We've got an integrator fitting out a lunar test field for one customer, and they want a ball-shaped robot that rolls into craters and carries things. The ground is sand and gravel. It stays outside from 0 °C nights to 35 °C afternoons. It has to go through a shipping container door, so keep it under 2.25 m every way with everything fitted, and under 200 kg, because that's what the site hoist lifts. It needs a clear round payload bay, at least 130 mm across and 750 mm deep, that people can reach from outside. The bay takes either 5 kg of instruments or a small rocket that sends a soil sample back out of the crater. The rocket flies on the 24 mm D-class motors they already stock, is loaded by hand, and must be aimed 35 degrees above level by the robot itself.

On firm level ground they want 6 m/s. They'd like it to climb a 15 degree crater wall, and to stay put there if the power goes. It'll roll off 0.2 m ledges. An hour at walking pace per charge is enough. The site chargers are 48 V, and nobody wants to open the machine to charge it. A lost radio link or the hand-held stop button has to bring it to rest within 10 seconds from full speed on the level.

We'll build about one a year. It's a premium machine, so being able to repair it matters more than shaving the price, but this isn't spacecraft money. We have a general prototype shop for metal, wood, composites, plastics and textiles, with welding and printing, and the usual outside suppliers for castings, mouldings, gears, coatings and electronics.

---

**What the crater asks of a ball**

I take 170 kg loaded for the forces. The target mass is 154 kg, but with the coated fabric at its full density I estimate 167 kg. With a 915 mm radius, a slope of angle a asks for 170 × 9.81 × 0.915 × sin a at the axle. That is 212 N m at 8 degrees and 395 N m at 15. The ledge is the other hard case: 0.2 m gives 170 × 9.81 × 0.2 = 334 J.

**A soft skin round a hanging weight**

A rigid shell that stops those 334 J in 10 mm passes on 33 kN. An inflated skin has far more travel, so I choose a ball of 1830 mm at 11 kPa.

A small car driving round the inside is the simplest way to roll a ball. But it would run on a soft skin and leave no clear bay. A pendulum on a hollow axle leaves the middle free. Swung forward it rolls the ball; swung sideways it tilts the axle, which steers and also aims the rocket.

The pendulum needs weight low down. Four lead batteries of 6.3 kg hang 656 mm below the axle and give 25.2 × 0.656 = 16.5 kg m. Lithium of the same energy would weigh about 7 kg and lose most of that. With motors, arms and electronics I estimate 30 to 35 kg m in all, to be weighed.

**An axle that is also the payload bay**

The bore is 152 mm from hub to hub. Each half axle is a 6061 tube of 160 mm with a 4 mm wall, welded into turned flanges. Its ends are turned to 158.6 mm. There the 87 kg of mechanism puts 427 N × 0.614 m = 262 N m on a section of 61,200 mm³: 4 MPa at rest, and about 34 MPa at 8 g.

No steering shaft may cross the bore. Two short 42CrMo4 trunnions are therefore bolted to the sides of the pitch housing, and an arm hangs on each. The housing turns on the axle on two sealed bearings of 190 × 216 × 13. The plate that holds one of them is 6 mm thick. At 4 mm it would reach about its yield strength in a hard landing on a tilted axle; at 6 mm the bending stress is (4 / 6)² = 44 % of that.

**Torque to roll**

Two 48 V motors with 5:1 gearboxes drive 20-tooth pinions on one 86-tooth ring gear, 21.5:1 in all. At 92 % efficiency that gives 127 N m continuously and 241 N m at stall. The axle turns at 100 rpm when the motors turn at 2150. At stall a pinion carries 6.08 × 5 / 0.030 = 1.01 kN round its pitch circle, 1.08 kN on its shaft, against gearbox bearings bought for 1.1 kN.

Each drive motor has a 5 N m spring brake: 2 × 5 × 21.5 = 215 N m at the axle without power. That is less than the pendulum's own moment, so the brakes slip before it goes over the top.

**Torque to tilt**

Holding the pendulum 45 degrees off plumb takes 208 to 243 N m. Each arm has a motor with a 25:1 gearbox and a 16-to-32-tooth chain, 50:1 in all, which gives 294 N m continuously and 559 N m at stall. The chain pulls 4.3 kN at stall, against 4.5 kN for the tapered gearbox bearings and 17.8 kN breaking load for ISO 606 08B-1. Without the 8 % of losses the pull would be 4.7 kN, so the controllers must keep the current below stall.

Software stops the tilt at 45 degrees, and polyurethane bumpers at 51. The rocket's tip stands 1135 mm from the centre. At 45 degrees it clears level ground by about 85 mm, with the ball's sag counted. Facing a 15 degree wall it would strike at about 36 degrees, so the software's limit must drop with the slope, which isn't in the model yet.

**Holding air where cloth meets metal**

At 11 kPa the skin carries pR/2 = 5 N/mm, and 13 when the relief valve opens at 28 kPa. Twenty gores are sewn to nylon bands that take this load. A PVC bladder inside holds the air, so no seam has to seal.

At each end the bladder is clamped between two aluminium rings. An O-ring presses the bare bladder, and the cloth ends further out, in a corded groove. The hubs turn with the axle, so every air seal is static.

**Making one a year**

One machine a year pays for no injection moulds or castings. Hubs, rings and arms are cut from 6061 plate and routed. The pitch housing is milled from a block in four set-ups: gear case, bearing barrel and two trunnion pads. Gears are hobbed from steel sold at about 30 HRC, so nothing distorts in hardening afterwards.

Battery trays and plates are laser-cut and folded 5052. The covers are vacuum-formed from ABS, which asks for draft and round edges; each tool serves at least two covers. Small clamps and the rocket's ends are printed. Motors, gearboxes, bearings, chain, batteries and most electronics are bought.

**Current, cables and stopping**

The batteries stand in series: 48 V and 1008 Wh. A loom runs up each arm and crosses the steer joint in a free loop, as that joint never turns far. Only the charging socket's line crosses the endless drive joint, through a slip ring of 190 mm bore.

The charging socket sits in one hub, and its cap is the run plug, so the ball is off while it charges. Lead batteries give off hydrogen. The charger therefore blows air through both fill valves, and a detector blocks charging and starting from 1 %.

On a stop, the motor controllers brake first and then let the spring brakes close. After 8 s a second contact drops the main contactor.

**Through a 540 mm hole**

The skin is sewn and its rings are closed first. Then the mechanism goes in lengthwise. The arms' outer corners reach at most hypot(190, 177) = 260 mm from the middle, and the opening is 270 mm in radius, so at least 10 mm is left. The battery packs would not pass with it. They are closed on the bench, brought in separately, hung on four studs and locked with one screw each. The half axles and hubs follow. Service goes the same way back: hub off, half axle out, pack out.

**Check against the brief**

- Under 2.25 m: met. 1832 mm over the seam tapes, 2010 mm along the axle with the rocket in.
- Under 200 kg: to be tested. 154 kg is the target and 167 kg my estimate, but the climb's lead alone makes that 167 + 25 = 192 kg, before stronger motors, gears, brakes and skin.
- Bay: met. 152 mm across, and 861 mm deep to the middle. The rocket's exhaust leaves through the far end of the axle, so the bay must be empty when it fires.
- 5 kg payload: to be tested. Its mass is in the 170 kg. At one end of the axle it adds 5 × 9.81 × 0.8 = 39 N m of lean, which the steering's 294 N m can trim. The collar at the hub clamps a round body of 150 mm, so instruments need a case of that size.
- Rocket: to be tested. It takes the 24 mm D-class motor and slides in by hand from the hub. The soil has to be put into its nose by hand too; the buyer has to say whether someone may do that in the crater, or the ball needs a sampler. The motor must be a plugged one, and there is no parachute. Speed off the 254 mm guide, range and landing have to be worked out before it flies.
- Aim at 35 degrees: met on level ground, 45 available. The steer motors have no brake, so aiming needs power.
- 6 m/s: to be tested. The gearing gives 9.6 m/s unloaded.
- 15 degree wall: missed. Loaded, and with no rolling drag, it climbs and holds about 8 degrees, 212 N m against 241 from the motors and 215 from the brakes. Continuous climbing ends just under 5 degrees, because of motor heat. Reaching 15 would take about 25 kg more lead, a level pendulum and 450 N m, and would use up the hoist's limit. Beyond 8 degrees the closed brakes slip, and 170 kg can roll down on someone. Hung as high as the batteries, that lead brings a level pendulum to (30 + 25 × 0.656) × 9.81 = 455 N m at worst, which leaves nothing for sand. So more must go in, and lower, with motors, gears and brakes for well over 450 N m, and the shell must lose what goes past 200 kg. The brakes must still slip before the pendulum goes over the top; weight, steering and ledge have to be worked out again with them.
- 0.2 m ledge: missed at 11 kPa. The bladder meets the pendulum after 103 mm, which absorbs a drop of 0.09 m. At 20 kPa the same sum gives 0.25 m, but just under 0.2 m if the climb's lead brings the ball to 200 kg. At 25 kPa it gives 0.27 m with that weight, so rough ground needs this pressure; to be tested. The relief valve then opens after about 6.5 K of warming, so the ball has to be filled for the day's heat. That leaves it too soft for the ledge at night. So the valve must open well above 126 × 308 / 273 − 101 = 41 kPa, which 25 kPa at 0 °C become at 35 °C, and more in the sun; skin, rings and the main bearing's plate have to be worked out and tested for it.
- One hour: to be tested. The motors' continuous torque allows a drag of 127 / 0.915 = 139 N, which at 1.5 m/s takes 208 W. The electronics add up to 60 W and the held-off brakes 40 W, from 1008 Wh nominal. Sand that drags more would overheat the motors.
- 48 V charging without opening: to be tested. The socket takes 48 V from outside. A blower, hoses and a flow switch, not in the model yet, have to be added to the site's chargers. Whether those chargers suit lead batteries and the charging line's 5 A is a question for the buyer.
- Stop within 10 s: to be tested; I estimate 7 s.
- 0 to 35 °C: to be tested in the sun. Filled to 11 kPa at 35 °C, the ball would hold 112 × 273 / 308 = 99 kPa at 0 °C, less than the air outside, and go limp. So it comes with a filling table: 11 kPa at 0 °C, 15 at 10, 19 at 20, and 112 × 308 / 273 − 101 = 25 at 35, under the relief valve's 28. The valve opens when the air inside reaches 129 × 273 / 112 − 273 = 41 °C, which the sun may bring about, and what it lets out is missing at night. Once the ball is fit for 25 kPa at 0 °C, the table starts from there.
- Sand and gravel: to be tested. The skin is 0.8 mm of nylon under 1.2 mm of coat, with 1 mm wear strips on the seams; cuts and wear have to be tried on the site's gravel.
- Repair: to be tried on the first ball. A battery pack lies behind 64 + 6 + 8 screws at one end, and at the other also behind the launcher's 6.
- Price: not costed; the bought parts have to be quoted before release.

One more weak spot remains: the bladder will lose some air, which is made up at each charge.

For the buyer: the model that follows doesn't have the changes for the 15 degree wall and for 25 kPa yet. Both hold up its release.

design.py (build123d, millimetres) builds the pieces and their assembly, and ends with product, the parts list, where each made piece names the folder of its shop programs. Its other words: bodies: what moves as one, the first standing still; joins: how the copies of a body hold; joints: a tree, each at 0 in the pose drawn; couples: gears, screws, belts and cables; rolls: how it runs on the floor; cables: drawn only; order: each copy with the way it comes from, and how far; show: about six seconds of the product at work; spins: how it spins; along: threaded on before the wire is fixed; yearly: how many are made in a year; spec: the ratings, loads, sizes and flows of such a product; drives: what moves each axis; tools: tool points with their payload. Part 1 of 4:

FILE: design.py
"""An inflatable ball, driven and steered by a pendulum that hangs on its hollow axle."""
import math
from functools import cache
from typing import NamedTuple

from build123d import *


# ---- Skin. Sizes called _AT are distances from the ball's centre, along the axle or the steer axis.
BALL_R = 915  # drawn round, without the patch that its weight flattens
GORES, GORE_T, GORE_END_AT = 20, 2, 857  # 0.8 of nylon under 1.2 of sprayed coat, 2.1 kg/m2 together
TAPE_W, TAPE_T = 22, 1  # a wear strip, bonded over each seam
BAND_W, BAND_UNDER_CUFF = 40, 10  # a band inside each seam, clear of the ground, is sewn to both gores and carries their 5 N/mm (13 when the relief valve opens)
CUFF_R, CUFF_T, CUFF_AT = 336, 2, 858
BLADDER_T = 1  # 0.8 to 1.2 as sold
OPENING_R = 270
ROLL = 16
SEAM_ANGLE = 0

# ---- Clamp rings. From the opening outward: a land where ring meets ring, an O-ring that presses the bare bladder on a band, and the cuff with its cord
INNER_RING_T, OUTER_RING_T, INNER_RING_CHAMFER, RING_LEAD_IN = 10, 8, 3, 1.5
RING_SCREWS, RING_SCREW_R, LAND_R = 40, 277, 281  # the inner ring's land locates the bladder's edge, which is tacked down in sight until the outer ring clamps it
BLADDER_SEAL_BORE, BLADDER_SEAL_CORD, BLADDER_SEAL_GROOVE = 570, 4, (5.2, 3)  # O-ring 570 x 4, squeezed by 1: by 0.8 to 1.2 with the bladder's tolerance
BLADDER_SEAL_R = BLADDER_SEAL_BORE / 2 + BLADDER_SEAL_CORD - BLADDER_SEAL_GROOVE[0] / 2  # of the groove: the ring lies on its outer wall, where the air pushes it
SEAL_BAND_R, STEP_R, SEAL_BAND_H = 283, 289, 0.3  # the band stands proud, so that a thick bladder can't hold the rings apart
GRIP_BEAD = (301, 2, 0.6)  # radius, width, height: it squeezes the cuff by 30 %
CORD_D, CORD_GROOVE_W = 3, 4.2

# ---- Hub; its depths count from the outer face
HUB_R, HUB_RIM_T = 305, 7
HUB_AT = CUFF_AT + CUFF_T + OUTER_RING_T + HUB_RIM_T
RIM_SCREWS, RIM_SCREW_R = 64, 297
BORE_R = 76  # payload bay
RECESS_R, RECESS_DEPTH, RECESS_FILLET = 152, 22, 4
BOSS_R, BOSS_DEPTH = 99, 14
POCKET_R, POCKET_DEPTH, POCKET_CORNER, RIBS, RIB_W = 127, 30, 7, 6, 12
LEDGE_HOLE_R, HANDLING_HOLE_R = 135, 227
VALVE_R, VALVE_POCKET, VALVE_DEPTH, VALVE_CHAMFER = 205, (76, 28), 16, 1.5
PORT_D, PORT_PITCH, PORT_SPOT = 16, 1.5, 26  # in one pocket's floor: for the charging socket in the near hub, for the relief valve in the far one
HUB_WEB_T, HUB_PILOT_DEPTH, HUB_PILOT_W, BACK_RIB_W = 5, 25, 6, 18  # back of the hub
DRUM_R, DRUM_DEPTH = 160, 35
SPIGOT_R, HUB_T, SOCKET_R, SOCKET_DEPTH = 102, 48, 95, 36
HUB_SEAL_R, HUB_SEAL_CORD, HUB_SEAL_GROOVE = 288, 3, (4.2, 2.3)  # O-ring 573 x 3
FLANGE_SEAL_R, FLANGE_SEAL_CORD, FLANGE_SEAL_GROOVE = 79.5, 2, (2.7, 1.5)  # O-ring 157 x 2
HUB_SCREW_R, HUB_SCREW_SEAL, COLLAR_SCREW_R = 86, (3.35, 5.5, 1), 89
HUB_DOWEL_ANGLE = 75  # midway between a hub screw and a collar screw, so that its blind hole leaves the pressure wall whole
EDGE = 0.5  # lead-in chamfers
FIT, WIDE_FIT = 0.04, 0.16  # a pilot is this much smaller across than its bore, one of the axle's size this much
SEAT_FIT, PIN_PRESS = 0.03, 0.02  # over size for a main bearing (m5 on the axle, H7 in the lid); under size for a pressed dowel

# ---- Axle: a turned centre and two welded halves
TUBE_R = 80
CENTRE_HALF, CENTRE_END_R, CENTRE_END_L, WAIST_R = 205, 94, 22, 83
MAIN_BEARING = (190, 216, 13)  # bore, outside, width
SHOULDER_R = 98
SNAP_T, SNAP_GROOVE_R, SNAP_R = 2, 93, 99
GEAR_FLANGE_R, GEAR_FLANGE_AT, GEAR_FLANGE_T, GEAR_SCREW_R = 109, 56, 8, 104
PILOT_R, PILOT_L, AXLE_SCREW_R = 81, 9, 88.5
INNER_FLANGE_T, OUTER_FLANGE_T, NECK_R, NECK_L, TUBE_SOCKET_L = 10, 20, 83, 30, 20
TUBE_END_R, TUBE_END_L, TUBE_FIT = 79.3, 22, 0.1  # turned ends, which clean up any tube within its tolerance
PILOT_SEAL = (2, 1.55, 2.65, 4.5)  # cord, depth and width of the groove, its middle from the flange's face
OUTER_FLANGE_AT = HUB_AT - SOCKET_DEPTH
TUBE_AT = CENTRE_HALF + INNER_FLANGE_T + NECK_L - TUBE_SOCKET_L
TUBE_L = OUTER_FLANGE_AT - OUTER_FLANGE_T - NECK_L + TUBE_SOCKET_L - TUBE_AT
SLIP_AT, SLIP_ROTOR, SLIP_STATOR, SLIP_FIT = 98, (106, 40), (128, 30), 0.2  # a through-bore slip ring: radius and length of its two parts
SLIP_POST_R, SLIP_POST_ANGLE, SLIP_TAB_T, SLIP_SOCKET_R = 140, 50, 2, 146
STRAP_AT, FLANGE_STRAP_AT, CABLE_STRAP = (270, 510, 750), 197, (4.8, 1.2)  # cable ties on the near half

# ---- Drive: 5 x 86 / 20 = 21.5 to 1
MODULE, GEAR_TEETH, PINION_TEETH, BACKLASH, DRIVE_PLANETARY = 3, 86, 20, 0.15, 5
GEAR_AT, GEAR_W = 45, 20
PINION_HUB_R, PINION_HUB_L, PINION_W, PINION_FIT = 14, 6.5, 22, 0.02
END_WASHER_R, END_WASHER_T = 11, 3.5
PINION_R = MODULE * (GEAR_TEETH + PINION_TEETH) / 2
PINION_ANGLES = (270 + 17, 270 - 17)
MOTOR_R, MOTOR_L, ADAPTER_L = 42, 50, 10
BRAKE_L, BRAKE_TORQUE = 30, 5  # a spring brake in each drive motor: 215 N m at the axle and the gears' friction hold on 9 degrees, and slip before the pendulum (340 N m) goes over
STALL_TORQUE, RATED_TORQUE, EFFICIENCY = 6.08, 3.2, 0.92


class Gearhead(NamedTuple):
    """A planetary gearhead of a catalogue size, with a DIN 6885 key in its shaft."""
    r: float
    length: float
    pilot_r: float
    pilot_l: float
    collar_r: float
    collar_l: float
    shaft_r: float
    shaft_l: float
    key: tuple  # width, height above the shaft, length
    screw: int
    screw_r: float


DRIVE_HEAD = Gearhead(35, 50, 26, 5, 10, 8, 8, 36, (5, 2, 25), 5, 31)  # size 70, one stage; the pinion puts 0.55 kN on it, 1 kN at stall
STEER_HEAD = Gearhead(45, 80, 34, 8, 15, 10, 11, 46, (6, 2.5, 32), 6, 40)  # size 90, two stages, on tapered rollers; the chain pulls 2.3 kN, 4.3 kN at stall

# ---- Pitch centre
BARREL_AT, WALL_AT, CAVITY_AT, CASE_AT = -63, 29, 42, 70
WELL_R, WELL_DEPTH = 36.5, 5.5  # takes the heads of a gearhead's screws
BARREL_R, BARREL_BORE_R = 115, 103
PAD_AT, PAD_UP, PAD_DOWN = 145, 75, 58
CASE_R, CAVITY_R, LOBE_R, PINION_ROOM_R, CASE_CORNER = 152, 135, 52, 37, 14
LID_T, LID_BOSS_T, LID_BOSS_R = 8, 16, 118
LID_DOWEL_HOLE_D, LID_SLOT_L = 6.03, 7  # one dowel places the lid; the other stands in a slot that points at the first
MAIN_RETAINER_T, RETAINER_R, RETAINER_SCREW = 6, 114, (120, 30)  # 4 thick, it would about yield in a hard landing on a tilted axle
POST, POST_D = (130, 48), 6
LIMITER_R, LIMITER_FLANGE_R, LIMITER_FLANGE_T = 4.5, 7, 1  # steel collars keep the screws' load off the pitch covers
HEAD_R, HEAD_SLICE_AT, HEAD_FLAT_AT, MOUTH_R = 245, 159, 188, 106  # the bore sets the head's size
LOBE_W, LOBE_DOWN, LOBE_TIP_AT, LOBE_SLOPE = 240, 310, 95, 28
COVER_T, COVER_GAP, SKIRT = 2.5, 0.5, 10  # a forming tool runs SKIRT past the cover's rim

# ---- Steer joint: 25 x 32 / 16 = 50 to 1
STEER_RANGE, STEER_STOP, STEER_PLANETARY = 45, 51, 25  # the rocket is aimed at 35 degrees; its tip would meet the ground at 52
ARM_BEARING = (40, 62, 12)  # 71908, two back to back
TRUNNION_R, TRUNNION_T, TRUNNION_PILOT_L, TRUNNION_SCREW_R, TRUNNION_SHOULDER_R = 44, 14, 6, 33, 23
HEX_AF, CAP_R, CAP_T, CAP_SCREW_R, RETAINER_T = 32, 23, 5, 10.5, 3
CLAMP_RELIEF = 1  # journal and hexagon end this much short, as a matched pair of bearings may be 0.5 narrow (ISO 492)
PEG_R, PEG_D, PEG_L, BUMPER_D, BUMPER_L = 59, 16, 60, 22, 32
BUFFER_D, BUFFER_PLAY = 25, 0.2  # a buffer and a bumper give 10 mm together; at full speed each arm's pair takes 30 J with about 7 kN
CHAIN_PITCH, ROLLER_D, TOOTH_W, CHAIN_AT = 12.7, 8.51, 7.2, 200  # ISO 606 08B-1
WHEEL_TEETH, SPROCKET_TEETH, RUN_LINKS = 32, 16, 38
WHEEL_R, SPROCKET_R = (CHAIN_PITCH / 2 / math.sin(math.pi / n) for n in (WHEEL_TEETH, SPROCKET_TEETH))
STEER_DOWN = math.sqrt((RUN_LINKS * CHAIN_PITCH) ** 2 - (WHEEL_R - SPROCKET_R) ** 2)
WHEEL_HUB_R, SPROCKET_HUB_R, SPROCKET_FIT, SPROCKET_LEAD_IN = 24, 21, 0.03, 1  # the bore is this much over size: 0.015 to 0.05 of play on the k6 shaft

# ---- Pendulum
ARM_AT, ARM_T, ARM_BOSS_T, ARM_LIP_T, ARM_HEAD_R, ARM_BOSS_R, RAIL_W = 162, 15, 27, 3, 78, 46, 9
FACE_AT, BOSS_AT = ARM_AT + ARM_T, ARM_AT + ARM_BOSS_T
NECK_TOP, NECK_WAIST, FLARE_W = 86, (70, -350), 170  # half widths of the cover
BLOCK_W, BLOCK_TOP, BLOCK_R, BLOCK_CORNER = 200, -540, 782, 26
SWEEP_R, SWEEP_BLEND = 808, 10  # nothing reaches further from the ball's centre: 103 from the bladder
ARM_W, ARM_CHAMFER, HANDLING_X = 190, 3, 100  # without its battery packs the mechanism passes the clamp rings with 10 mm to spare
NECK_POST_L, RIDGE_POST_L, DECK_POST_L, TRAY_POST_L = 20, 50, 75, 8
RIDGE_R, NOSE_R, NOSE_H, NOSE_BLEND = (90, 56), 70, 132, 8
SLIDE_SIZE, SLIDE_T, SLIDE_SCREW, SLIDE_TRAVEL = (124, 92), 10, (52, 30), 6
JACK_BLOCK, JACK_CORNER, JACK_GAP, JACK_SCREW_X = (36, 14, 15), 4, 8, 12
JACK_SEAT_DEPTH, JACK_SEAT_PLAY = 3, 0.1  # a pocket in the arm takes the chain's pull off the block's screws
BATTERY, BATTERY_TOP, TERMINAL_X = (181, 167, 77), -572, 72
PAD_W, PAD_T, PAD_FREE_T = 100, 4, 6
BATTERY_X, BATTERY_Y = BATTERY[0] / 2, BATTERY_TOP - BATTERY[1] / 2
TRAY_T, TRAY_BEND, TRAY_FLANGE, TRAY_W, STRAP_W, TRAY_TAB, TRAY_PLAY = 2, 2, 21, 300, 60, (90, 30), 2
LINER = (56, 24, 3)  # sponge that takes up the batteries' tolerance in the tray
PLATE_T, PLATE_BEND, PLATE_LUG, LOCK_Z = 3, 3, (40, 17), 6  # a pack's back plate, and its lug round the arm's edge
HANGER, HANGER_HEAD, HANGER_D, HANGER_PLAY, HANGER_TRAVEL = (110, 68), (14, 2.5), 8, 0.2, 16
PACK_SOCKET, PACK_SOCKET_Z, PACK_SOCKET_EARS, PACK_PLUG_D = (36, 28, 20), 48, 44, 34
THERMOSTAT, THERMOSTAT_X, THERMOSTAT_Z = (20, 10, 5), 43, 60  # on top of each battery
VENT_D, VENT_X, VENT_Y = 16, (-130, -45), -700  # gas leaves a pack at the top, and air comes in low at its ends
TIE_R, TIE_AT = 11, (0, -765)
LINK_X, LINK_Y, PACK_LEAD_X = 30, -655, 150  # where the cables cross between the blocks, and where a pack's leads pass the arm
MAIN_D, FEED_D, MOTOR_D, SIGNAL_D, LINE_D, SENSE_D = 8, 5.5, 9, 4, 5, 3  # cables
LANES = ((-7, MOTOR_D), (1.5, LINE_D), (8, LINE_D))  # the loom to the pitch centre: phases, encoder with brake, and a line, each with its place across it
LOOM_X, LOOM_WINDOW, LOOM_R, LOOM_ANGLES, NECK_CLAMP_Y = -22, (28, -240, -130), 68, (220, 50), -300  # seen from between the arms; the angles of the clamps on arm and pad
CLAMP, CLAMP_SCREW_X, CLAMP_GRIP = (42, 12, 12), 16, 0.3
HARNESS_HOLE, HARNESS_HOLE_R, BUSH_WALL = (17, -400), 10, 1.5  # for the steer encoder's cable, whose plug passes it
CLIP_R, CLIP_AT, CLIP_REACH, CLIP_T = SIGNAL_D / 2, (-4, -258), 11, 1.2  # it grips that cable, clear of the chain
LOOM_CLIP_R, LOOM_CLIP_AT = 7, (2, sum(LOOM_WINDOW[1:]) / 2)  # a P-clip hangs in the window from the arm's outer face, and holds the loom off the head's rim
BUNDLE = ((-1.8, 1.8), (1, -4.5), (4.5, -1))  # where the loom's three cables lie in that clip
REGULATOR, REGULATOR_AT, REGULATOR_EAR = (40, 150, 15), (35, -285), (12, -69)
STATION_X, STATION_Y, END_STATION_X, EAR_PITCH, EAR_T = (-108, -36, 36, 108), (-606, -708), 160, 76, 3
BOARD_SIZE, BOARD_T, BOARD_HOLE, BOARD_POST_L = (60, 90), 1.6, (25, 40), 8
BOARD_PLUGS = {"supply": (-14, 32), "computer": (12, 32), "receiver": (-14, 15), "encoder": (14, 15), "coil": (14, -31), "radio": (-14, -31), "drives": (-16, -15)}
BRACKET_W, BRACKET_T, BRACKET_H, BRACKET_STEP, BRACKET_FOOT, BRACKET_NOSE = 30, 2, 42, -85, -150, 20
BRACKET_DOWEL_Y, ENCODER_PITCH, ENCODER_PILOT_D = (-97, -143), 24, 10  # dowels and pilot centre the encoder within 0.2
BRACKET_DOWEL_HOLE_D = (4.03, 4.13)  # the near dowel places the bracket; the far one only aims it, and has room for the scatter of their distance

# ---- Launcher in the far hub
COLLAR_T, COLLAR_R, COLLAR_LOBE_R, COLLAR_LOBE_W, PINCH_R, PINCH_W = 10, 86, 98, 26, 96, 24
COLLAR_SLOT_R, COLLAR_SLOT_L, SLIT_W = 88, 6, 2
DISC_R, DISC_T, DISC_HOLE_AF, FIN_SLOT_W, FIN_SLOT_R, FIN_ANGLE = 82.5, 3, 50, 4.5, 71, 66
DISC_SCREW, BUTTON_R = (59, 12.5), 51
LAUNCHER_R, LAUNCHER_L, LAUNCHER_WALL, LAUNCHER_FRONT_T, COLUMN_R = 75, 254, 2.4, 12, 68
BLAST_T, GROMMET_HOLE_R, GROMMET_LIP, BREECH_GRIP = 1.5, 15, 3, 0.25  # a grommet holds the rocket motor's tail with about 12 N, against 30 N of thrust
ROCKET_R, ROCKET_BORE_R, ROCKET_TUBE_L = 20.8, 20.25, 230  # BT-60 body tube
NOSE_BASE, NOSE_STRAIGHT, NOSE_L, NOSE_TIP_R, NOSE_FLOOR, SHOULDER_L = 74, 55, 186, 5, -16, 25
FIN_R, FIN_T, CHARGE_R, CHARGE_L, CHARGE_OUT = 68, 2.4, 12, 70, 12  # 24 mm D-class motor
PRINT_PLAY, GRIP_CORD, GRIP_GROOVE, GRIP_AT = 0.15, 2, (2.7, 1.7), 4  # nose and motor are pushed in by hand, and an O-ring near the end grips each
LAUNCHER_DEPTH = BOSS_DEPTH - COLLAR_T
TAIL_DEPTH = LAUNCHER_DEPTH + LAUNCHER_L - GROMMET_LIP
FIN_CAN_L = TAIL_DEPTH + NOSE_BASE - ROCKET_TUBE_L

PITCHES = {3: 0.5, 4: 0.7, 5: 0.8, 6: 1, 8: 1.25, 10: 1.5}  # ISO metric coarse
CLEAR = {3: 3.4, 4: 4.5, 5: 5.5, 6: 6.6, 8: 9}
UP, DOWN = (Align.CENTER, Align.CENTER, Align.MIN), (Align.CENTER, Align.CENTER, Align.MAX)
BACK = Plane((0, 0, 0), (-1, 0, 0), (0, 0, -1))


def polar(r, angle):
    return r * math.cos(math.radians(angle)), r * math.sin(math.radians(angle))


def circle(r, count, first=0):
    return [polar(r, first + 360 * k / count) for k in range(count)]


def pair(x, y):
    return [(-x, y), (x, y)]


def corners(x, y, middle=0):
    return pair(x, middle + y) + pair(x, middle - y)[::-1]


def flipped(points):
    """The same places, seen from the back."""
    return [(-x, y) for x, y in points]


class Holes(NamedTuple):
    """Holes that enter a plane, raised by top, against its normal. kind: drill, tap or ream."""
    at: list
    d: float
    depth: float
    top: float = 0
    kind: str = "drill"
    blind: bool = False
    counterbore: tuple = ()
    countersink: float = 0
    plane: Plane = Plane.XY
    fine: float = 0

    @property
    def pitch(self):
        return self.fine or PITCHES[self.d]

    @property
    def core(self):
        """The drill that goes first."""
        return round(self.d - self.pitch + 0.01, 1) if self.kind == "tap" else round(self.d - (0.2 if self.d < 13 else 0.5), 1) if self.kind == "ream" else self.d

    @property
    def drilled(self):
        """The depth of that drill's full diameter."""
        return self.depth + self.blind * (2 * self.pitch if self.kind == "tap" else 0.6 if self.kind == "ream" else 0)


def drill(*patterns):
    """Cuts holes in the piece that is being built."""
    for h in patterns:
        with Locations(h.plane.offset(h.top)), Locations(*h.at):
            Cylinder(h.d / 2, h.depth, align=DOWN, mode=Mode.SUBTRACT)
            if h.drilled > h.depth:
                Cylinder(h.core / 2, h.drilled, align=DOWN, mode=Mode.SUBTRACT)
            if h.counterbore:
                Cylinder(h.counterbore[0] / 2, h.counterbore[1], align=DOWN, mode=Mode.SUBTRACT)
            if h.countersink:
                Cone(h.d / 2, h.countersink / 2, (h.countersink - h.d) / 2, align=DOWN, mode=Mode.SUBTRACT)


def section(*profiles):
    """Half a section through a round piece, from (r, z) corners; a third number chamfers its corner."""
    with BuildSketch(Plane.XZ) as half:
        Polygon(*chamfered([p for profile in profiles for p in profile]), align=None)
    return half.sketch


def chamfered(points):
    out = []
    for before, p, after in zip(points[-1:] + points[:-1], points, points[1:] + points[:1]):
        ends = [Vector(p[:2]) + (Vector(q[:2]) - Vector(p[:2])).normalized() * p[2] for q in (before, after)] if len(p) > 2 else [Vector(p)]
        out += [(v.X, v.Y) for v in ends]
    return out


# =============================================================== skin
GORE_HALF_W = (BALL_R - GORE_T) * math.sin(math.pi / GORES)
TAPE_ANGLE, BAND_ANGLE = (math.degrees(math.acos(r / BALL_R)) for r in (CUFF_R + 1, CUFF_R - BAND_UNDER_CUFF))
BLADDER_R = math.sqrt((BALL_R - GORE_T) ** 2 - (BAND_W / 2) ** 2) - TAPE_T  # it lies on the bands
RING_SCREW_AT, RING_DOWEL_AT = circle(RING_SCREW_R, RING_SCREWS, 180 / RING_SCREWS), circle(RING_SCREW_R, 2, 90)
RIM_SCREW_AT = circle(RIM_SCREW_R, RIM_SCREWS)
CORD_R = STEP_R + CORD_GROOVE_W / 2
CUFF_HOLE_R = CORD_R - CORD_D / 2


def gore_plan():
    with BuildSketch() as plan:
        Ellipse(BALL_R - GORE_T, GORE_HALF_W)
        Rectangle(2 * GORE_END_AT, BALL_R, mode=Mode.INTERSECT)
    return plan.sketch


@cache
def make_gore():
    """One of the panels that run from hub to hub, as the pressure rounds it."""
    with BuildPart() as gore:
        Sphere(BALL_R, rotation=(0, 90, 0))
        Sphere(BALL_R - GORE_T, rotation=(0, 90, 0), mode=Mode.SUBTRACT)
        extrude(gore_plan(), BALL_R + 1, mode=Mode.INTERSECT)
    return gore.part


def seam_strip(r, width, angle):
    with BuildPart() as strip:
        with BuildSketch(Plane.YZ.rotated((0, -angle, 0))):
            with Locations((0, r + TAPE_T / 2)):
                Rectangle(width, TAPE_T)
        revolve(axis=Axis.Y, revolution_arc=2 * angle)
    return strip.part


@cache
def make_seam_tape():
    return seam_strip(BALL_R, TAPE_W, TAPE_ANGLE)


@cache
def make_seam_band():
    return seam_strip(BLADDER_R, BAND_W, BAND_ANGLE)


def flattened_ball(r, flat_at):
    with BuildPart() as ball:
        Sphere(r)
        Box(2 * r + 2, 2 * r + 2, 2 * flat_at, mode=Mode.INTERSECT)
    return ball.part


@cache
def make_cuff():
    """The doubled fabric that the gores are sewn to. It ends in a cord, outside the air seal."""
    with BuildPart() as cuff:
        add(flattened_ball(BALL_R + CUFF_T, CUFF_AT + CUFF_T))
        add(flattened_ball(BALL_R, CUFF_AT), mode=Mode.SUBTRACT)
        with BuildSketch():
            Circle(CUFF_R)
            Circle(CUFF_HOLE_R, mode=Mode.SUBTRACT)
        extrude(amount=BALL_R, mode=Mode.INTERSECT)
    return cuff.part


@cache
def make_bladder():
    """A bought PVC ball. Its two openings are cut to a template"""
    with BuildPart() as bladder:
        add(flattened_ball(BLADDER_R, CUFF_AT))
        add(flattened_ball(BLADDER_R - BLADDER_T, CUFF_AT - BLADDER_T), mode=Mode.SUBTRACT)
        Cylinder(LAND_R + EDGE, 2 * BALL_R, mode=Mode.SUBTRACT)
    return bladder.part


LAND_H, STEP_H = BLADDER_T + SEAL_BAND_H, CUFF_T - SEAL_BAND_H
INNER_RING_HOLES = [Holes(at, d, INNER_RING_T + LAND_H, LAND_H, kind) for at, d, kind in ((RING_SCREW_AT, 5, "tap"), (RING_DOWEL_AT, 5 - PIN_PRESS, "ream"))]
OUTER_RING_HOLES = [Holes(RING_SCREW_AT, CLEAR[5], OUTER_RING_T + STEP_H, OUTER_RING_T, counterbore=(9.5, 5.5), plane=BACK),
                    Holes(RING_DOWEL_AT, 5.3, OUTER_RING_T + STEP_H, OUTER_RING_T, plane=BACK), Holes(RIM_SCREW_AT, 4, OUTER_RING_T, kind="tap")]


def bead(sizes, z):
    r, width, height = sizes
    return [(r - width / 2, z), (r - width / 2, z + height), (r + width / 2, z + height), (r + width / 2, z)]


@cache
def make_inner_ring():
    """z = 0 is the face on the bladder. Its land locates the bladder and takes the screws' load; two dowels centre the outer ring."""
    width, depth = BLADDER_SEAL_GROOVE
    land = [(OPENING_R, LAND_H), (LAND_R, LAND_H), (LAND_R, 0)]
    with BuildPart() as ring:
        revolve(section(land, bead((BLADDER_SEAL_R, width, -depth), 0), [(HUB_R, 0, INNER_RING_CHAMFER), (HUB_R, -INNER_RING_T), (OPENING_R, -INNER_RING_T)]), Axis.Z)
        drill(*INNER_RING_HOLES)
    return ring.part


@cache
def make_outer_ring():
    """z = 0 is the face on the cuff. The step reaches past the cuff's edge to the bladder, so that no cloth lies in the seal."""
    step = [(OPENING_R, -OUTER_RING_T, RING_LEAD_IN), (OPENING_R, STEP_H), (SEAL_BAND_R, STEP_H), (SEAL_BAND_R, CUFF_T), (STEP_R, CUFF_T)]
    groove = [(STEP_R, -CORD_D), (STEP_R + CORD_GROOVE_W, -CORD_D), (STEP_R + CORD_GROOVE_W, 0, EDGE)]
    with BuildPart() as ring:
        revolve(section(step, groove, bead(GRIP_BEAD, 0), [(HUB_R, 0, EDGE), (HUB_R, -OUTER_RING_T)]), Axis.Z)
        drill(*OUTER_RING_HOLES)
    return ring.part


# =============================================================== hubs and axle
HUB_PILOT_R = OPENING_R - 0.3
HUB_SCREW_AT, HUB_DOWEL_AT = circle(HUB_SCREW_R, RIBS), [polar(HUB_SCREW_R, HUB_DOWEL_ANGLE)]
PORT_AT = (-(BOSS_R + POCKET_R) / 2, 0)
COLLAR_SCREW_AT = circle(COLLAR_SCREW_R, RIBS, 180 / RIBS)
HUB_HOLES = [
    Holes(RIM_SCREW_AT, CLEAR[4], HUB_RIM_T, counterbore=(8, 4.2)),
    Holes(circle(HANDLING_HOLE_R, 3, 60), 10, 18, kind="tap", blind=True),  # for DIN 580 M10 lifting eyes
    Holes(circle(LEDGE_HOLE_R, RIBS, 180 / RIBS), 4, 7, -RECESS_DEPTH, "tap", True),
    Holes(COLLAR_SCREW_AT, 4, 12, -BOSS_DEPTH, "tap", True),
    Holes(HUB_SCREW_AT, CLEAR[6], SOCKET_DEPTH - BOSS_DEPTH, -BOSS_DEPTH, counterbore=(11.5, 7.5)),  # each over a bonded seal
    Holes([(VALVE_R, 0)], 10, HUB_PILOT_DEPTH - VALVE_DEPTH, -VALVE_DEPTH, "tap", fine=1),  # M10 x 1 tank valve
]
HUB_BACK_HOLES = [Holes(flipped(HUB_DOWEL_AT), 6.03, 9, SOCKET_DEPTH, "ream", True, plane=BACK)]
PORT_HOLES = [Holes([PORT_AT], PORT_D, DRUM_DEPTH - RECESS_DEPTH, -RECESS_DEPTH, "tap", counterbore=(PORT_SPOT, POCKET_DEPTH - RECESS_DEPTH), fine=PORT_PITCH)]


def sectors(inner, outer, rib, first, corner, pad=None):
    """Six pockets between radial ribs."""
    with BuildSketch() as pockets:
        Circle(outer)
        Circle(inner, mode=Mode.SUBTRACT)
        with PolarLocations(outer / 2 + 5, RIBS, first):
            Rectangle(outer + 10, rib, mode=Mode.SUBTRACT)
        if pad:
            with Locations((outer / 2 + 5, 0)):
                Rectangle(outer + 10, pad, mode=Mode.SUBTRACT)
        fillet(pockets.vertices(), corner)
    return pockets.sketch


def hub_front_pockets():
    return sectors(BOSS_R, POCKET_R, RIB_W, 180 / RIBS, POCKET_CORNER)


def hub_back_pockets():
    return sectors(DRUM_R, HUB_PILOT_R - HUB_PILOT_W, BACK_RIB_W, 0, 12, pad=VALVE_POCKET[0] + 12)


def valve_pocket():
    with BuildSketch() as pocket:
        with Locations((VALVE_R, 0)):
            SlotOverall(*VALVE_POCKET, rotation=90)
    return pocket.sketch


def dished(plan, depth):
    """The room of a pocket whose walls blend into its floor."""
    with BuildPart() as room:
        extrude(plan, depth, dir=(0, 0, -1))
        fillet(room.edges().group_by(Axis.Z)[0], RECESS_FILLET)
    return room.part


@cache
def make_hub():
    with BuildPart() as hub:
        revolve(section(
            [(BORE_R, -BOSS_DEPTH, 1), (BOSS_R, -BOSS_DEPTH), (BOSS_R, -RECESS_DEPTH), (RECESS_R, -RECESS_DEPTH), (RECESS_R, 0, 1.5), (HUB_R, 0, 1)],
            [(HUB_R, -HUB_RIM_T), (HUB_PILOT_R, -HUB_RIM_T), (HUB_PILOT_R, -HUB_PILOT_DEPTH, 1), (DRUM_R, -HUB_PILOT_DEPTH), (DRUM_R, -DRUM_DEPTH)],
            [(SPIGOT_R, -DRUM_DEPTH), (SPIGOT_R, -HUB_T), (SOCKET_R, -HUB_T, 1), (SOCKET_R, -SOCKET_DEPTH), (BORE_R, -SOCKET_DEPTH)]), Axis.Z)
        fillet(hub.edges().filter_by(GeomType.CIRCLE).filter_by_position(Axis.Z, -RECESS_DEPTH, -RECESS_DEPTH).sort_by(SortBy.RADIUS)[-1], RECESS_FILLET)
        add(dished(hub_front_pockets(), POCKET_DEPTH), mode=Mode.SUBTRACT)
        add(dished(valve_pocket(), VALVE_DEPTH), mode=Mode.SUBTRACT)
        chamfer(hub.edges().group_by(Axis.Z)[-1].filter_by(lambda e: math.dist((e.center().X, e.center().Y), (VALVE_R, 0)) < VALVE_POCKET[0] / 2 + 1), VALVE_CHAMFER)
        extrude(hub_back_pockets().moved(Pos(Z=-HUB_WEB_T)), -HUB_T, mode=Mode.SUBTRACT)
        for r, (width, depth), face in ((HUB_SEAL_R, HUB_SEAL_GROOVE, -HUB_RIM_T), (FLANGE_SEAL_R, FLANGE_SEAL_GROOVE, -SOCKET_DEPTH)):
            revolve(section(bead((r, width, depth), face)), Axis.Z, mode=Mode.SUBTRACT)
        drill(*HUB_HOLES, *HUB_BACK_HOLES, *PORT_HOLES)
    return hub.part


AXLE_SCREW_AT, AXLE_DOWEL_AT = circle(AXLE_SCREW_R, 8, 7.5), [polar(AXLE_SCREW_R, 30)]  # clear of the hub's screws
GEAR_SCREW_AT = circle(GEAR_SCREW_R, 8)
SEAT_R, SLIP_LAND_R = (MAIN_BEARING[0] + SEAT_FIT) / 2, (MAIN_BEARING[0] - SLIP_FIT) / 2
FIXED_BEARING_AT, FREE_BEARING_AT = BARREL_AT, CASE_AT + LID_BOSS_T - MAIN_BEARING[2]
SNAP_AT = (FIXED_BEARING_AT - SNAP_T, FREE_BEARING_AT + MAIN_BEARING[2])
GEAR_SEAT_R = SHOULDER_R - WIDE_FIT / 2
CENTRE_HOLES = [Holes(GEAR_SCREW_AT, CLEAR[5], GEAR_FLANGE_T, GEAR_FLANGE_AT + GEAR_FLANGE_T)] + [
    holes for end in (Plane.XY, BACK) for holes in (Holes(AXLE_SCREW_AT, 5, 12, CENTRE_HALF, "tap", True, plane=end), Holes(AXLE_DOWEL_AT, 5 - PIN_PRESS, 8, CENTRE_HALF, "ream", True, plane=end))]


def centre_half(bearing_at, shoulder_r, slip_ring=False):
    """One end of the axle centre from its face to the bearing's shoulder; z counts from the middle."""
    flange, seat = CENTRE_HALF - CENTRE_END_L, bearing_at + MAIN_BEARING[2] + 9
    seats = [(SLIP_LAND_R, SLIP_AT + SLIP_ROTOR[1]), (SLIP_LAND_R, seat + 1)] * slip_ring + [(SEAT_R, seat), (SEAT_R, bearing_at)]
    return [(CENTRE_END_R, CENTRE_HALF, 1), (CENTRE_END_R, flange), (WAIST_R, flange - 2 * (CENTRE_END_R - WAIST_R)),
            (WAIST_R, seats[0][1] + SEAT_R - WAIST_R), *seats, (shoulder_r, bearing_at)]


CENTRE_FRONT = centre_half(FREE_BEARING_AT, SHOULDER_R, True) + [(SHOULDER_R, GEAR_FLANGE_AT + GEAR_FLANGE_T), (GEAR_FLANGE_R, GEAR_FLANGE_AT + GEAR_FLANGE_T, EDGE)]
CENTRE_REAR = centre_half(-FIXED_BEARING_AT - MAIN_BEARING[2], SHOULDER_R - EDGE) + [
    (SHOULDER_R - EDGE, 40), (WAIST_R + 2, 15), (WAIST_R + 2, -GEAR_AT + 15), (GEAR_SEAT_R, -GEAR_AT + 2), (GEAR_SEAT_R, -GEAR_FLANGE_AT), (GEAR_FLANGE_R, -GEAR_FLANGE_AT, EDGE)]
CENTRE_SOCKET = [(PILOT_R, CENTRE_HALF, 1), (PILOT_R, CENTRE_HALF - PILOT_L - EDGE), (BORE_R, CENTRE_HALF - PILOT_L - EDGE)]


def mirrored(profile):
    return [(p[0], -p[1], *p[2:]) for p in profile]


@cache
def make_axle_centre():
    with BuildPart() as centre:
        revolve(section(CENTRE_SOCKET[::-1], CENTRE_FRONT, mirrored(CENTRE_REAR)[::-1], mirrored(CENTRE_SOCKET)), Axis.Z)
        for z in SNAP_AT:
            revolve(section([(SNAP_GROOVE_R, z), (SNAP_R, z), (SNAP_R, z + SNAP_T), (SNAP_GROOVE_R, z + SNAP_T)]), Axis.Z, mode=Mode.SUBTRACT)
        drill(*CENTRE_HOLES)
    return centre.part


def flange_neck(r, t):
    """The weld neck and tube socket of an axle flange whose face is z = 0."""
    end, socket_r = t + NECK_L, TUBE_END_R + TUBE_FIT / 2
    return [(r, t, EDGE), (NECK_R, t), (NECK_R, end), (socket_r, end, EDGE), (socket_r, end - TUBE_SOCKET_L), (BORE_R, end - TUBE_SOCKET_L)]


def pilot_groove():
    _, depth, width, middle = PILOT_SEAL
    return section([(PILOT_R - depth, -middle - width / 2), (PILOT_R + 1, -middle - width / 2), (PILOT_R + 1, width / 2 - middle), (PILOT_R - depth, width / 2 - middle)])


INNER_FLANGE_FACE = [(BORE_R, -PILOT_L, EDGE), (PILOT_R - WIDE_FIT / 2, -PILOT_L, 1), (PILOT_R - WIDE_FIT / 2, 0), (CENTRE_END_R, 0, EDGE)]
INNER_FLANGE_HOLES = [Holes(AXLE_SCREW_AT, CLEAR[5], INNER_FLANGE_T, INNER_FLANGE_T), Holes(AXLE_DOWEL_AT, 5.03, INNER_FLANGE_T, INNER_FLANGE_T, "ream")]
OUTER_FLANGE_FACE = [(BORE_R, 0, EDGE), (SOCKET_R - WIDE_FIT / 2, 0, 1)]
OUTER_FLANGE_HOLES = [Holes(HUB_SCREW_AT, 6, 12, 0, "tap", True, plane=BACK), Holes(HUB_DOWEL_AT, 6 - PIN_PRESS, 8, 0, "ream", True, plane=BACK),
                      Holes(AXLE_SCREW_AT, 9.5, OUTER_FLANGE_T, plane=BACK)]  # the axle screws and a long straight key pass these
TUBE_END = [(TUBE_END_R, 0, EDGE), (TUBE_END_R, TUBE_END_L), (TUBE_R, TUBE_END_L + 1)]
TUBE_FAR_END = [(r, TUBE_L - z, *chamfer) for r, z, *chamfer in TUBE_END]


@cache
def make_inner_flange():
    with BuildPart() as flange:
        revolve(section(INNER_FLANGE_FACE, flange_neck(CENTRE_END_R, INNER_FLANGE_T)), Axis.Z)
        revolve(pilot_groove(), Axis.Z, mode=Mode.SUBTRACT)
        drill(*INNER_FLANGE_HOLES)
    return flange.part


@cache
def make_outer_flange():
    with BuildPart() as flange:
        revolve(section(OUTER_FLANGE_FACE, flange_neck(SOCKET_R - WIDE_FIT / 2, OUTER_FLANGE_T)), Axis.Z)
        drill(*OUTER_FLANGE_HOLES)
    return flange.part


@cache
def make_axle_tube():
    """Its faced ends bottom in the flanges, which a tie rod holds square while they are welded."""
    with BuildPart() as tube:
        revolve(section([(BORE_R, 0)], TUBE_END, TUBE_FAR_END[::-1], [(BORE_R, TUBE_L)]), Axis.Z)
    return tube.part


# =============================================================== drive
def tooth_gap(teeth):
    """The room between two involute teeth of 20 degrees, on the x axis."""
    pitch_r, angle = MODULE * teeth / 2, math.radians(20)
    base, root, tip = pitch_r * math.cos(angle), pitch_r - 1.25 * MODULE, pitch_r + 1.1 * MODULE
    start = max(base, root)
    flank = []
    for k in range(6):
        r = start + (tip - start) * (k / 5) ** 1.5
        rolled = math.acos(base / r)
        half = (math.pi * MODULE / 2 + BACKLASH) / (2 * pitch_r) + math.tan(rolled) - rolled - math.tan(angle) + angle
        flank.append((r, math.degrees(half)))
    with BuildSketch() as gap:
        with BuildLine():
            Spline(*[polar(r, a) for r, a in flank])
            Line(polar(*flank[-1]), (tip + 1, 0))
            if start > root:
                Line(polar(root, flank[0][1]), polar(*flank[0]))
            CenterArc((0, 0), root, 0, flank[0][1])
            mirror(about=Plane.XZ)
        make_face()
    return gap.sketch


def cut_teeth(teeth, z, width):
    gap = tooth_gap(teeth)
    with BuildSketch(Plane.XY.offset(z)) as gaps:
        with PolarLocations(0, teeth, 180 / teeth):
            add(gap)
    extrude(gaps.sketch, width, dir=(0, 0, 1), mode=Mode.SUBTRACT)


def keyway(head):
    """DIN 6885 hub keyway: its width, and how far it reaches from the axis."""
    return head.key[0], head.shaft_r + head.key[1] + 0.3


def cut_keyed_bore(head, bore_r, length):
    Cylinder(bore_r, length, align=UP, mode=Mode.SUBTRACT)
    Box(keyway(head)[1], keyway(head)[0], length, align=(Align.MIN, Align.CENTER, Align.MIN), mode=Mode.SUBTRACT)


GEAR_TIP_R, PINION_TIP_R = (MODULE * (n + 2) / 2 for n in (GEAR_TEETH, PINION_TEETH))
GEAR_WEB_T = GEAR_FLANGE_AT - GEAR_AT
GEAR_BORE = [(GEAR_FLANGE_R + 3, GEAR_W), (GEAR_FLANGE_R + 3, GEAR_WEB_T), (SHOULDER_R, GEAR_WEB_T, 1), (SHOULDER_R, 0)]
GEAR_HOLES = [Holes(GEAR_SCREW_AT, 5, GEAR_WEB_T, GEAR_WEB_T, "tap")]
PINION_L, PINION_BORE_R = PINION_HUB_L + PINION_W, DRIVE_HEAD.shaft_r + PINION_FIT / 2
PINION_PROFILE = [(PINION_HUB_R, 0, EDGE), (PINION_HUB_R, PINION_HUB_L), (PINION_TIP_R, PINION_HUB_L, EDGE), (PINION_TIP_R, PINION_L, EDGE)]
PINION_BORE = [(PINION_BORE_R, PINION_L), (PINION_BORE_R, 0, EDGE)]


@cache
def make_ring_gear():
    with BuildPart() as gear:
        revolve(section([(GEAR_TIP_R, 0, EDGE), (GEAR_TIP_R, GEAR_W, EDGE)], GEAR_BORE), Axis.Z)
        cut_teeth(GEAR_TEETH, 0, GEAR_W)
        drill(*GEAR_HOLES)
    return gear.part


@cache
def make_pinion():
    with BuildPart() as pinion:
        revolve(section(PINION_PROFILE, PINION_BORE), Axis.Z)
        cut_teeth(PINION_TEETH, PINION_HUB_L, PINION_W)
        cut_keyed_bore(DRIVE_HEAD, PINION_BORE_R, PINION_L)
    return pinion.part


# =============================================================== pitch centre: z along the axle, y up
PINION_CENTRES = [polar(PINION_R, a) for a in PINION_ANGLES]
PINION_X, PINION_Y = PINION_CENTRES[0]
GEARHEAD_SCREW_AT = [(x + u, y + v) for x, y in PINION_CENTRES for u, v in circle(DRIVE_HEAD.screw_r, 4, 45)]
LID_SCREW_AT = [polar((CASE_R + CAVITY_R) / 2, a) for a in (-35, 30, 70, 110, 150, 215)] + pair(PINION_X + 22, PINION_Y - 39)
LID_DOWEL_AT = [polar((CASE_R + CAVITY_R) / 2, 90), (0, PINION_Y - (LOBE_R + PINION_ROOM_R) / 2)]
TRUNNION_SCREW_AT, TRUNNION_DOWEL_AT = circle(TRUNNION_SCREW_R, 6, 30), [(-TRUNNION_SCREW_R, 0)]
PADS = [Plane((0, 0, 0), (0, 0, -side), (side, 0, 0)) for side in (1, -1)]
PAD_CLAMP = Rot(Z=-LOOM_ANGLES[1]) * Pos(-LOOM_R, 0)  # a clamp's x points at the steer axis, and its y into the free loop
ARM_CLAMPS = [Pos(LOOM_X, NECK_CLAMP_Y), Rot(Z=LOOM_ANGLES[0] - 180) * Pos(-LOOM_R, 0)]
CLAMP_SCREW_AT = pair(CLAMP_SCREW_X, 0)


def clamp_screws(*clamps):
    return [tuple((clamp * Pos(x, y)).position)[:2] for clamp in clamps for x, y in CLAMP_SCREW_AT]


HOUSING_FRONT_HOLES = [
    Holes(GEARHEAD_SCREW_AT, CLEAR[5], CAVITY_AT - WELL_DEPTH - WALL_AT, CAVITY_AT - WELL_DEPTH),
    Holes(LID_SCREW_AT, 5, 14, CASE_AT, "tap", True),
    Holes(LID_DOWEL_AT, 6 - PIN_PRESS, 9, CASE_AT, "ream", True),
]
HOUSING_REAR_HOLES = [Holes(at, d, 11, -BARREL_AT, "tap", True, plane=BACK) for at, d in ((corners(*RETAINER_SCREW), 4), (corners(*POST), POST_D))]
HOUSING_PAD_HOLES = [[
    Holes(TRUNNION_SCREW_AT, 8, 17, PAD_AT, "tap", True, plane=pad),
    Holes(TRUNNION_DOWEL_AT, 8 - PIN_PRESS, 10, PAD_AT, "ream", True, plane=pad),
    Holes([(0, PEG_R)], PEG_D - PIN_PRESS, PEG_L - BUMPER_L, PAD_AT, "ream", True, plane=pad),
    Holes(clamp_screws(PAD_CLAMP), 4, 10, PAD_AT, "tap", True, plane=pad)] for pad in PADS]


def barrel_outline():
    with BuildSketch() as outline:
        Circle(BARREL_R)
        with Locations((0, (PAD_UP - PAD_DOWN) / 2)):
            Rectangle(2 * PAD_AT, PAD_UP + PAD_DOWN)
        fillet(outline.vertices().filter_by(lambda v: abs(v.X) < BARREL_R), CASE_CORNER)
    return outline.sketch


def case_outline():
    with BuildSketch() as outline:
        Circle(CASE_R)
        Rectangle(2 * PAD_AT, 2 * CASE_R + 2, mode=Mode.INTERSECT)
        cheek = [polar(CASE_R, -33), (PAD_AT, -PAD_DOWN), (PAD_AT, PAD_UP), polar(CASE_R, 48)]
        Polygon(*cheek, *flipped(cheek)[::-1], align=None)
        with Locations((0, PINION_Y)):
            SlotCenterToCenter(2 * PINION_X, 2 * LOBE_R)
        fillet(outline.vertices().filter_by(lambda v: abs(math.hypot(v.X, v.Y) - CASE_R) < 0.01 and v.Y < -100), CASE_CORNER)
    return outline.sketch


def gear_cavity():
    with BuildSketch() as cavity:
        Circle(CAVITY_R)
        with Locations((0, PINION_Y)):
            SlotCenterToCenter(2 * PINION_X, 2 * PINION_ROOM_R)
    return cavity.sketch

@cache
def make_pitch_housing():
    seat_r = MAIN_BEARING[1] / 2
    with BuildPart() as housing:
        extrude(barrel_outline().moved(Pos(Z=BARREL_AT)), WALL_AT - BARREL_AT)
        extrude(case_outline().moved(Pos(Z=WALL_AT)), CASE_AT - WALL_AT)
        extrude(gear_cavity().moved(Pos(Z=CAVITY_AT)), CASE_AT - CAVITY_AT, mode=Mode.SUBTRACT)
        revolve(section([(0, BARREL_AT), (seat_r + EDGE, BARREL_AT), (seat_r, BARREL_AT + EDGE), (seat_r, BARREL_AT + MAIN_BEARING[2]),
                         (BARREL_BORE_R, BARREL_AT + MAIN_BEARING[2]), (BARREL_BORE_R, CASE_AT), (0, CASE_AT)]), Axis.Z, mode=Mode.SUBTRACT)
        drill(Holes(PINION_CENTRES, 2 * DRIVE_HEAD.pilot_r, CAVITY_AT - WALL_AT, CAVITY_AT, counterbore=(2 * WELL_R, WELL_DEPTH)), *HOUSING_FRONT_HOLES, *HOUSING_REAR_HOLES)
        for pad, holes in zip(PADS, HOUSING_PAD_HOLES):
            drill(Holes([(0, 0)], ARM_BEARING[0], TRUNNION_PILOT_L + 1, PAD_AT, countersink=ARM_BEARING[0] + 2 * EDGE, plane=pad), *holes)
    return housing.part


LID_SEAT_D, LID_LIP_R = MAIN_BEARING[1] + SEAT_FIT, BARREL_BORE_R + 1
LID_SEAT_L = MAIN_BEARING[2] + 0.5  # this bearing finds its own place along the axle
PITCH_IMU_AT, SLIP_POST_AT = pair(EAR_PITCH / 2, PINION_Y - 8), [polar(SLIP_POST_R, SLIP_POST_ANGLE)]
LID_HOLES = [Holes(LID_SCREW_AT, CLEAR[5], LID_T, LID_T), Holes(LID_DOWEL_AT[:1], LID_DOWEL_HOLE_D, LID_T, LID_T, "ream"),
             Holes(PITCH_IMU_AT + SLIP_POST_AT, 4, LID_T, LID_T, "tap"), Holes(corners(*POST), POST_D, LID_T, LID_T, "tap")]


def lid_slot():
    with BuildSketch() as slot:
        with Locations(LID_DOWEL_AT[1]):
            SlotOverall(LID_SLOT_L, LID_DOWEL_HOLE_D, rotation=90)
    return slot.sketch


@cache
def make_gear_lid():
    """Closes the greased gear case and carries the second bearing."""
    with BuildPart() as lid:
        extrude(case_outline(), LID_T)
        Cylinder(LID_BOSS_R, LID_BOSS_T, align=UP)
        extrude(lid_slot(), LID_T, mode=Mode.SUBTRACT)
        drill(Holes([(0, 0)], LID_SEAT_D, LID_SEAT_L, LID_BOSS_T, countersink=LID_SEAT_D + 2 * EDGE), Holes([(0, 0)], 2 * LID_LIP_R, LID_BOSS_T, LID_BOSS_T), *LID_HOLES)
    return lid.part


@cache
def make_main_retainer():
    with BuildPart() as retainer:
        with BuildSketch():
            Circle(RETAINER_R)
            RectangleRounded(2 * RETAINER_SCREW[0] + 14, 2 * RETAINER_SCREW[1] + 16, 7)
            Circle(BARREL_BORE_R + 1, mode=Mode.SUBTRACT)
        extrude(amount=MAIN_RETAINER_T)
        drill(Holes(corners(*RETAINER_SCREW), CLEAR[4], MAIN_RETAINER_T, MAIN_RETAINER_T))
    return retainer.part


# =============================================================== steer joint: z along the steer axis
BEARINGS_AT = ARM_AT + ARM_LIP_T
WHEEL_L = CHAIN_AT + TOOTH_W / 2 - BOSS_AT
HEX_FROM, TRUNNION_L = BOSS_AT - PAD_AT - CLAMP_RELIEF, BOSS_AT - PAD_AT + WHEEL_L - CLAMP_RELIEF  # the cap preloads the bearings through the wheel
CAP_SCREW_AT = circle(CAP_SCREW_R, 3)
TRUNNION_TIP = [(0, TRUNNION_L), (ARM_BEARING[0] / 2, TRUNNION_L, 2), (ARM_BEARING[0] / 2, BEARINGS_AT - PAD_AT), (TRUNNION_SHOULDER_R, BEARINGS_AT - PAD_AT),
                (TRUNNION_SHOULDER_R, TRUNNION_T), (TRUNNION_R, TRUNNION_T, EDGE)]
TRUNNION_FOOT = [(TRUNNION_R, 0, EDGE), ((ARM_BEARING[0] - FIT) / 2, 0), ((ARM_BEARING[0] - FIT) / 2, -TRUNNION_PILOT_L, 1), (0, -TRUNNION_PILOT_L)]
TRUNNION_HOLES = [Holes(TRUNNION_SCREW_AT, CLEAR[8], TRUNNION_T, TRUNNION_T, counterbore=(14, 8)), Holes(TRUNNION_DOWEL_AT, 8.03, TRUNNION_T, TRUNNION_T, "ream"),
                  Holes(CAP_SCREW_AT, 5, 13, TRUNNION_L, "tap", True)]


def hexagon(across_flats):
    with BuildSketch() as outline:
        RegularPolygon(across_flats / 2, 6, major_radius=False)
    return outline.sketch


@cache
def make_trunnion():
    with BuildPart() as trunnion:
        revolve(section(TRUNNION_TIP, TRUNNION_FOOT), Axis.Z)
        with BuildSketch(Plane.XY.offset(HEX_FROM)):
            Circle(TRUNNION_R)
            RegularPolygon((HEX_AF - 0.06) / 2, 6, major_radius=False, mode=Mode.SUBTRACT)
        extrude(amount=TRUNNION_L, mode=Mode.SUBTRACT)
        drill(*TRUNNION_HOLES)
    return trunnion.part


def sprocket_tip_r(pitch_r):
    return round(pitch_r + 3.5)


def sprocket_outline(teeth, pitch_r):
    """Roller seats for ISO 606 08B-1 chain, with straight flanks; one seat lies on the x axis."""
    seat, flare = ROLLER_D / 2 + 0.1, 26
    u, v = polar(seat, 90 + flare)
    du, dv = polar(8, flare)
    with BuildSketch() as gap:
        Circle(seat)
        Polygon((u, v), (u, -v), (u + du, -v - dv), (u + du, v + dv), align=None)
    with BuildSketch() as outline:
        Circle(sprocket_tip_r(pitch_r))
        with PolarLocations(pitch_r, teeth):
            add(gap.sketch, mode=Mode.SUBTRACT)
    return outline.sketch


def sprocket_profile(hub_r, pitch_r, length, nose=0):
    """nose: a second hub, beyond the teeth."""
    rim, tip_r = length - nose, sprocket_tip_r(pitch_r)
    return [(hub_r, 0, EDGE), (hub_r, rim - TOOTH_W), (tip_r, rim - TOOTH_W, 1), (tip_r, rim, 1)] + [(hub_r, rim), (hub_r, length, EDGE)] * bool(nose)


SPROCKET_L, SPROCKET_BORE_R = STEER_HEAD.shaft_l - STEER_HEAD.collar_l, STEER_HEAD.shaft_r + SPROCKET_FIT / 2
SPROCKET_NOSE, SET_SCREW_Z = CHAIN_AT - TOOTH_W / 2 - FACE_AT - STEER_HEAD.collar_l, 11
SPROCKET_BORE = [(SPROCKET_BORE_R, SPROCKET_L, SPROCKET_LEAD_IN), (SPROCKET_BORE_R, 0)]
SPROCKET_HOLES = [Holes([(0, SET_SCREW_Z)], 6, SPROCKET_HUB_R - STEER_HEAD.shaft_r, SPROCKET_HUB_R, "tap", plane=Plane.YZ)]


@cache
def make_chain_wheel():
    """Stands still on the trunnion's hexagon, so that the arm climbs round it."""
    with BuildPart() as wheel:
        revolve(section([(0, 0)], sprocket_profile(WHEEL_HUB_R, WHEEL_R, WHEEL_L), [(0, WHEEL_L)]), Axis.Z)
        extrude(sprocket_outline(WHEEL_TEETH, WHEEL_R), WHEEL_L, mode=Mode.INTERSECT)
        extrude(hexagon(HEX_AF), WHEEL_L, mode=Mode.SUBTRACT)
    return wheel.part


@cache
def make_sprocket():
    """z = 0 is the shaft's end. Slid on cold over the whole key, with retaining compound, until its nose meets the shaft's collar; a set screw bears on the key."""
    with BuildPart() as sprocket:
        revolve(section(sprocket_profile(SPROCKET_HUB_R, SPROCKET_R, SPROCKET_L, SPROCKET_NOSE), SPROCKET_BORE), Axis.Z)
        extrude(sprocket_outline(SPROCKET_TEETH, SPROCKET_R), SPROCKET_L, mode=Mode.INTERSECT)
        cut_keyed_bore(STEER_HEAD, SPROCKET_BORE_R, SPROCKET_L)
        drill(*SPROCKET_HOLES)
    return sprocket.part


CAP_PROFILE = [(0, 0), (CAP_R, 0, EDGE), (CAP_R, CAP_T, EDGE), (0, CAP_T)]
CAP_HOLES = [Holes(CAP_SCREW_AT, CLEAR[5], CAP_T, CAP_T, countersink=11.2), Holes([(0, 0)], 6.1, 2.5, CAP_T, blind=True)]  # the middle one takes the encoder's magnet


@cache
def make_end_cap():
    with BuildPart() as cap:
        revolve(section(CAP_PROFILE), Axis.Z)
        drill(*CAP_HOLES)
    return cap.part


# =============================================================== pendulum
ARM_RETAINER_AT = circle(ARM_BOSS_R - 7, 6)
SLIDE_SCREW_AT = corners(*SLIDE_SCREW, -STEER_DOWN)
JACK_Y, JACK_Z = -STEER_DOWN + SLIDE_SIZE[1] / 2 + JACK_GAP + JACK_BLOCK[1] / 2, SLIDE_T / 2  # the jack screw points at the middle of the slide's edge
RIDGE_POST_AT, NECK_POST_AT = [(0, -200), (0, -340)], pair(100, -518)
DECK_POST_AT = corners(162, 66, LINK_Y + 6) + pair(72, LINK_Y - 2)
STATIONS, END_STATIONS = [(x, y) for y in STATION_Y for x in STATION_X], pair(END_STATION_X, LINK_Y)
BOARD_STATION = STATIONS[5]
BOARD_POST_AT = [(BOARD_STATION[0] + x, BOARD_STATION[1] + y) for x, y in corners(*BOARD_HOLE)]
TRAY_HALF = BATTERY[1] / 2 + TRAY_PLAY
TRAY_SCREW_Y = TRAY_HALF + TRAY_FLANGE - 7
TRAY_SCREW_AT = [(x, TRAY_SCREW_Y) for s in (-1, 1) for x in (s * BATTERY_X - 17, s * BATTERY_X + 17)] + [(x, -TRAY_SCREW_Y) for x in (-BATTERY_X + 17, -25, 25, BATTERY_X - 17)]
BRACKET_SCREW_AT, BRACKET_DOWEL_AT = pair(8, sum(BRACKET_DOWEL_Y) / 2), [(0, y) for y in BRACKET_DOWEL_Y]
REGULATOR_SCREW_AT = [(s * REGULATOR_EAR[0], s * REGULATOR_EAR[1]) for s in (1, -1)]
BUFFER_ANGLE = STEER_STOP + 2 * math.degrees(math.asin((BUMPER_D + BUFFER_D) / 4 / PEG_R))
BUFFER_AT = pair(*polar(PEG_R, 90 - BUFFER_ANGLE))
LOCK, FOOT = Plane((ARM_W, BATTERY_Y, LOCK_Z), (0, 1, 0), (1, 0, 0)), Plane((0, 0, ARM_T / 2), (1, 0, 0), (0, -1, 0))


def ears(station):
    return [(station[0], station[1] + s * EAR_PITCH / 2) for s in (1, -1)]


TIE_SCREW_HOLE = Holes([TIE_AT], CLEAR[8], ARM_T, ARM_T, counterbore=(14, 8.5))
ARM_HOLES = [Holes(ARM_RETAINER_AT, 4, 11, ARM_BOSS_T, "tap", True), TIE_SCREW_HOLE, Holes(flipped([HARNESS_HOLE]), 2 * HARNESS_HOLE_R, ARM_T, ARM_T)]
ARM_JIG_HOLES = [
    Holes(BRACKET_DOWEL_AT, 4 - PIN_PRESS, 7, ARM_T, "ream", True),
    Holes(RIDGE_POST_AT + NECK_POST_AT + DECK_POST_AT + BRACKET_SCREW_AT + [CLIP_AT, LOOM_CLIP_AT] + [p for s in STATIONS + END_STATIONS for p in ears(s)], 4, ARM_T, ARM_T, "tap"),
    Holes(flipped(BOARD_POST_AT), 3, ARM_T, ARM_T, "tap"),
    Holes(SLIDE_SCREW_AT + corners(*HANGER, BATTERY_Y), 6, ARM_T, ARM_T, "tap"),
    Holes(clamp_screws(*ARM_CLAMPS) + [(REGULATOR_AT[0] + x, REGULATOR_AT[1] + y) for x, y in REGULATOR_SCREW_AT], 4, 10, 0, "tap", True, plane=BACK),
    Holes(pair(JACK_SCREW_X, JACK_Y), 5, ARM_T - JACK_SEAT_DEPTH, ARM_T - JACK_SEAT_DEPTH, "tap"),
    Holes([(0, 0)], 6, 15, 0, "tap", True, plane=LOCK),
    Holes(pair(HANDLING_X, 0), 8, 18, math.ceil(math.sqrt(BLOCK_R ** 2 - HANDLING_X ** 2)) + 1, "tap", True, plane=FOOT),  # for the hoist's fork
]
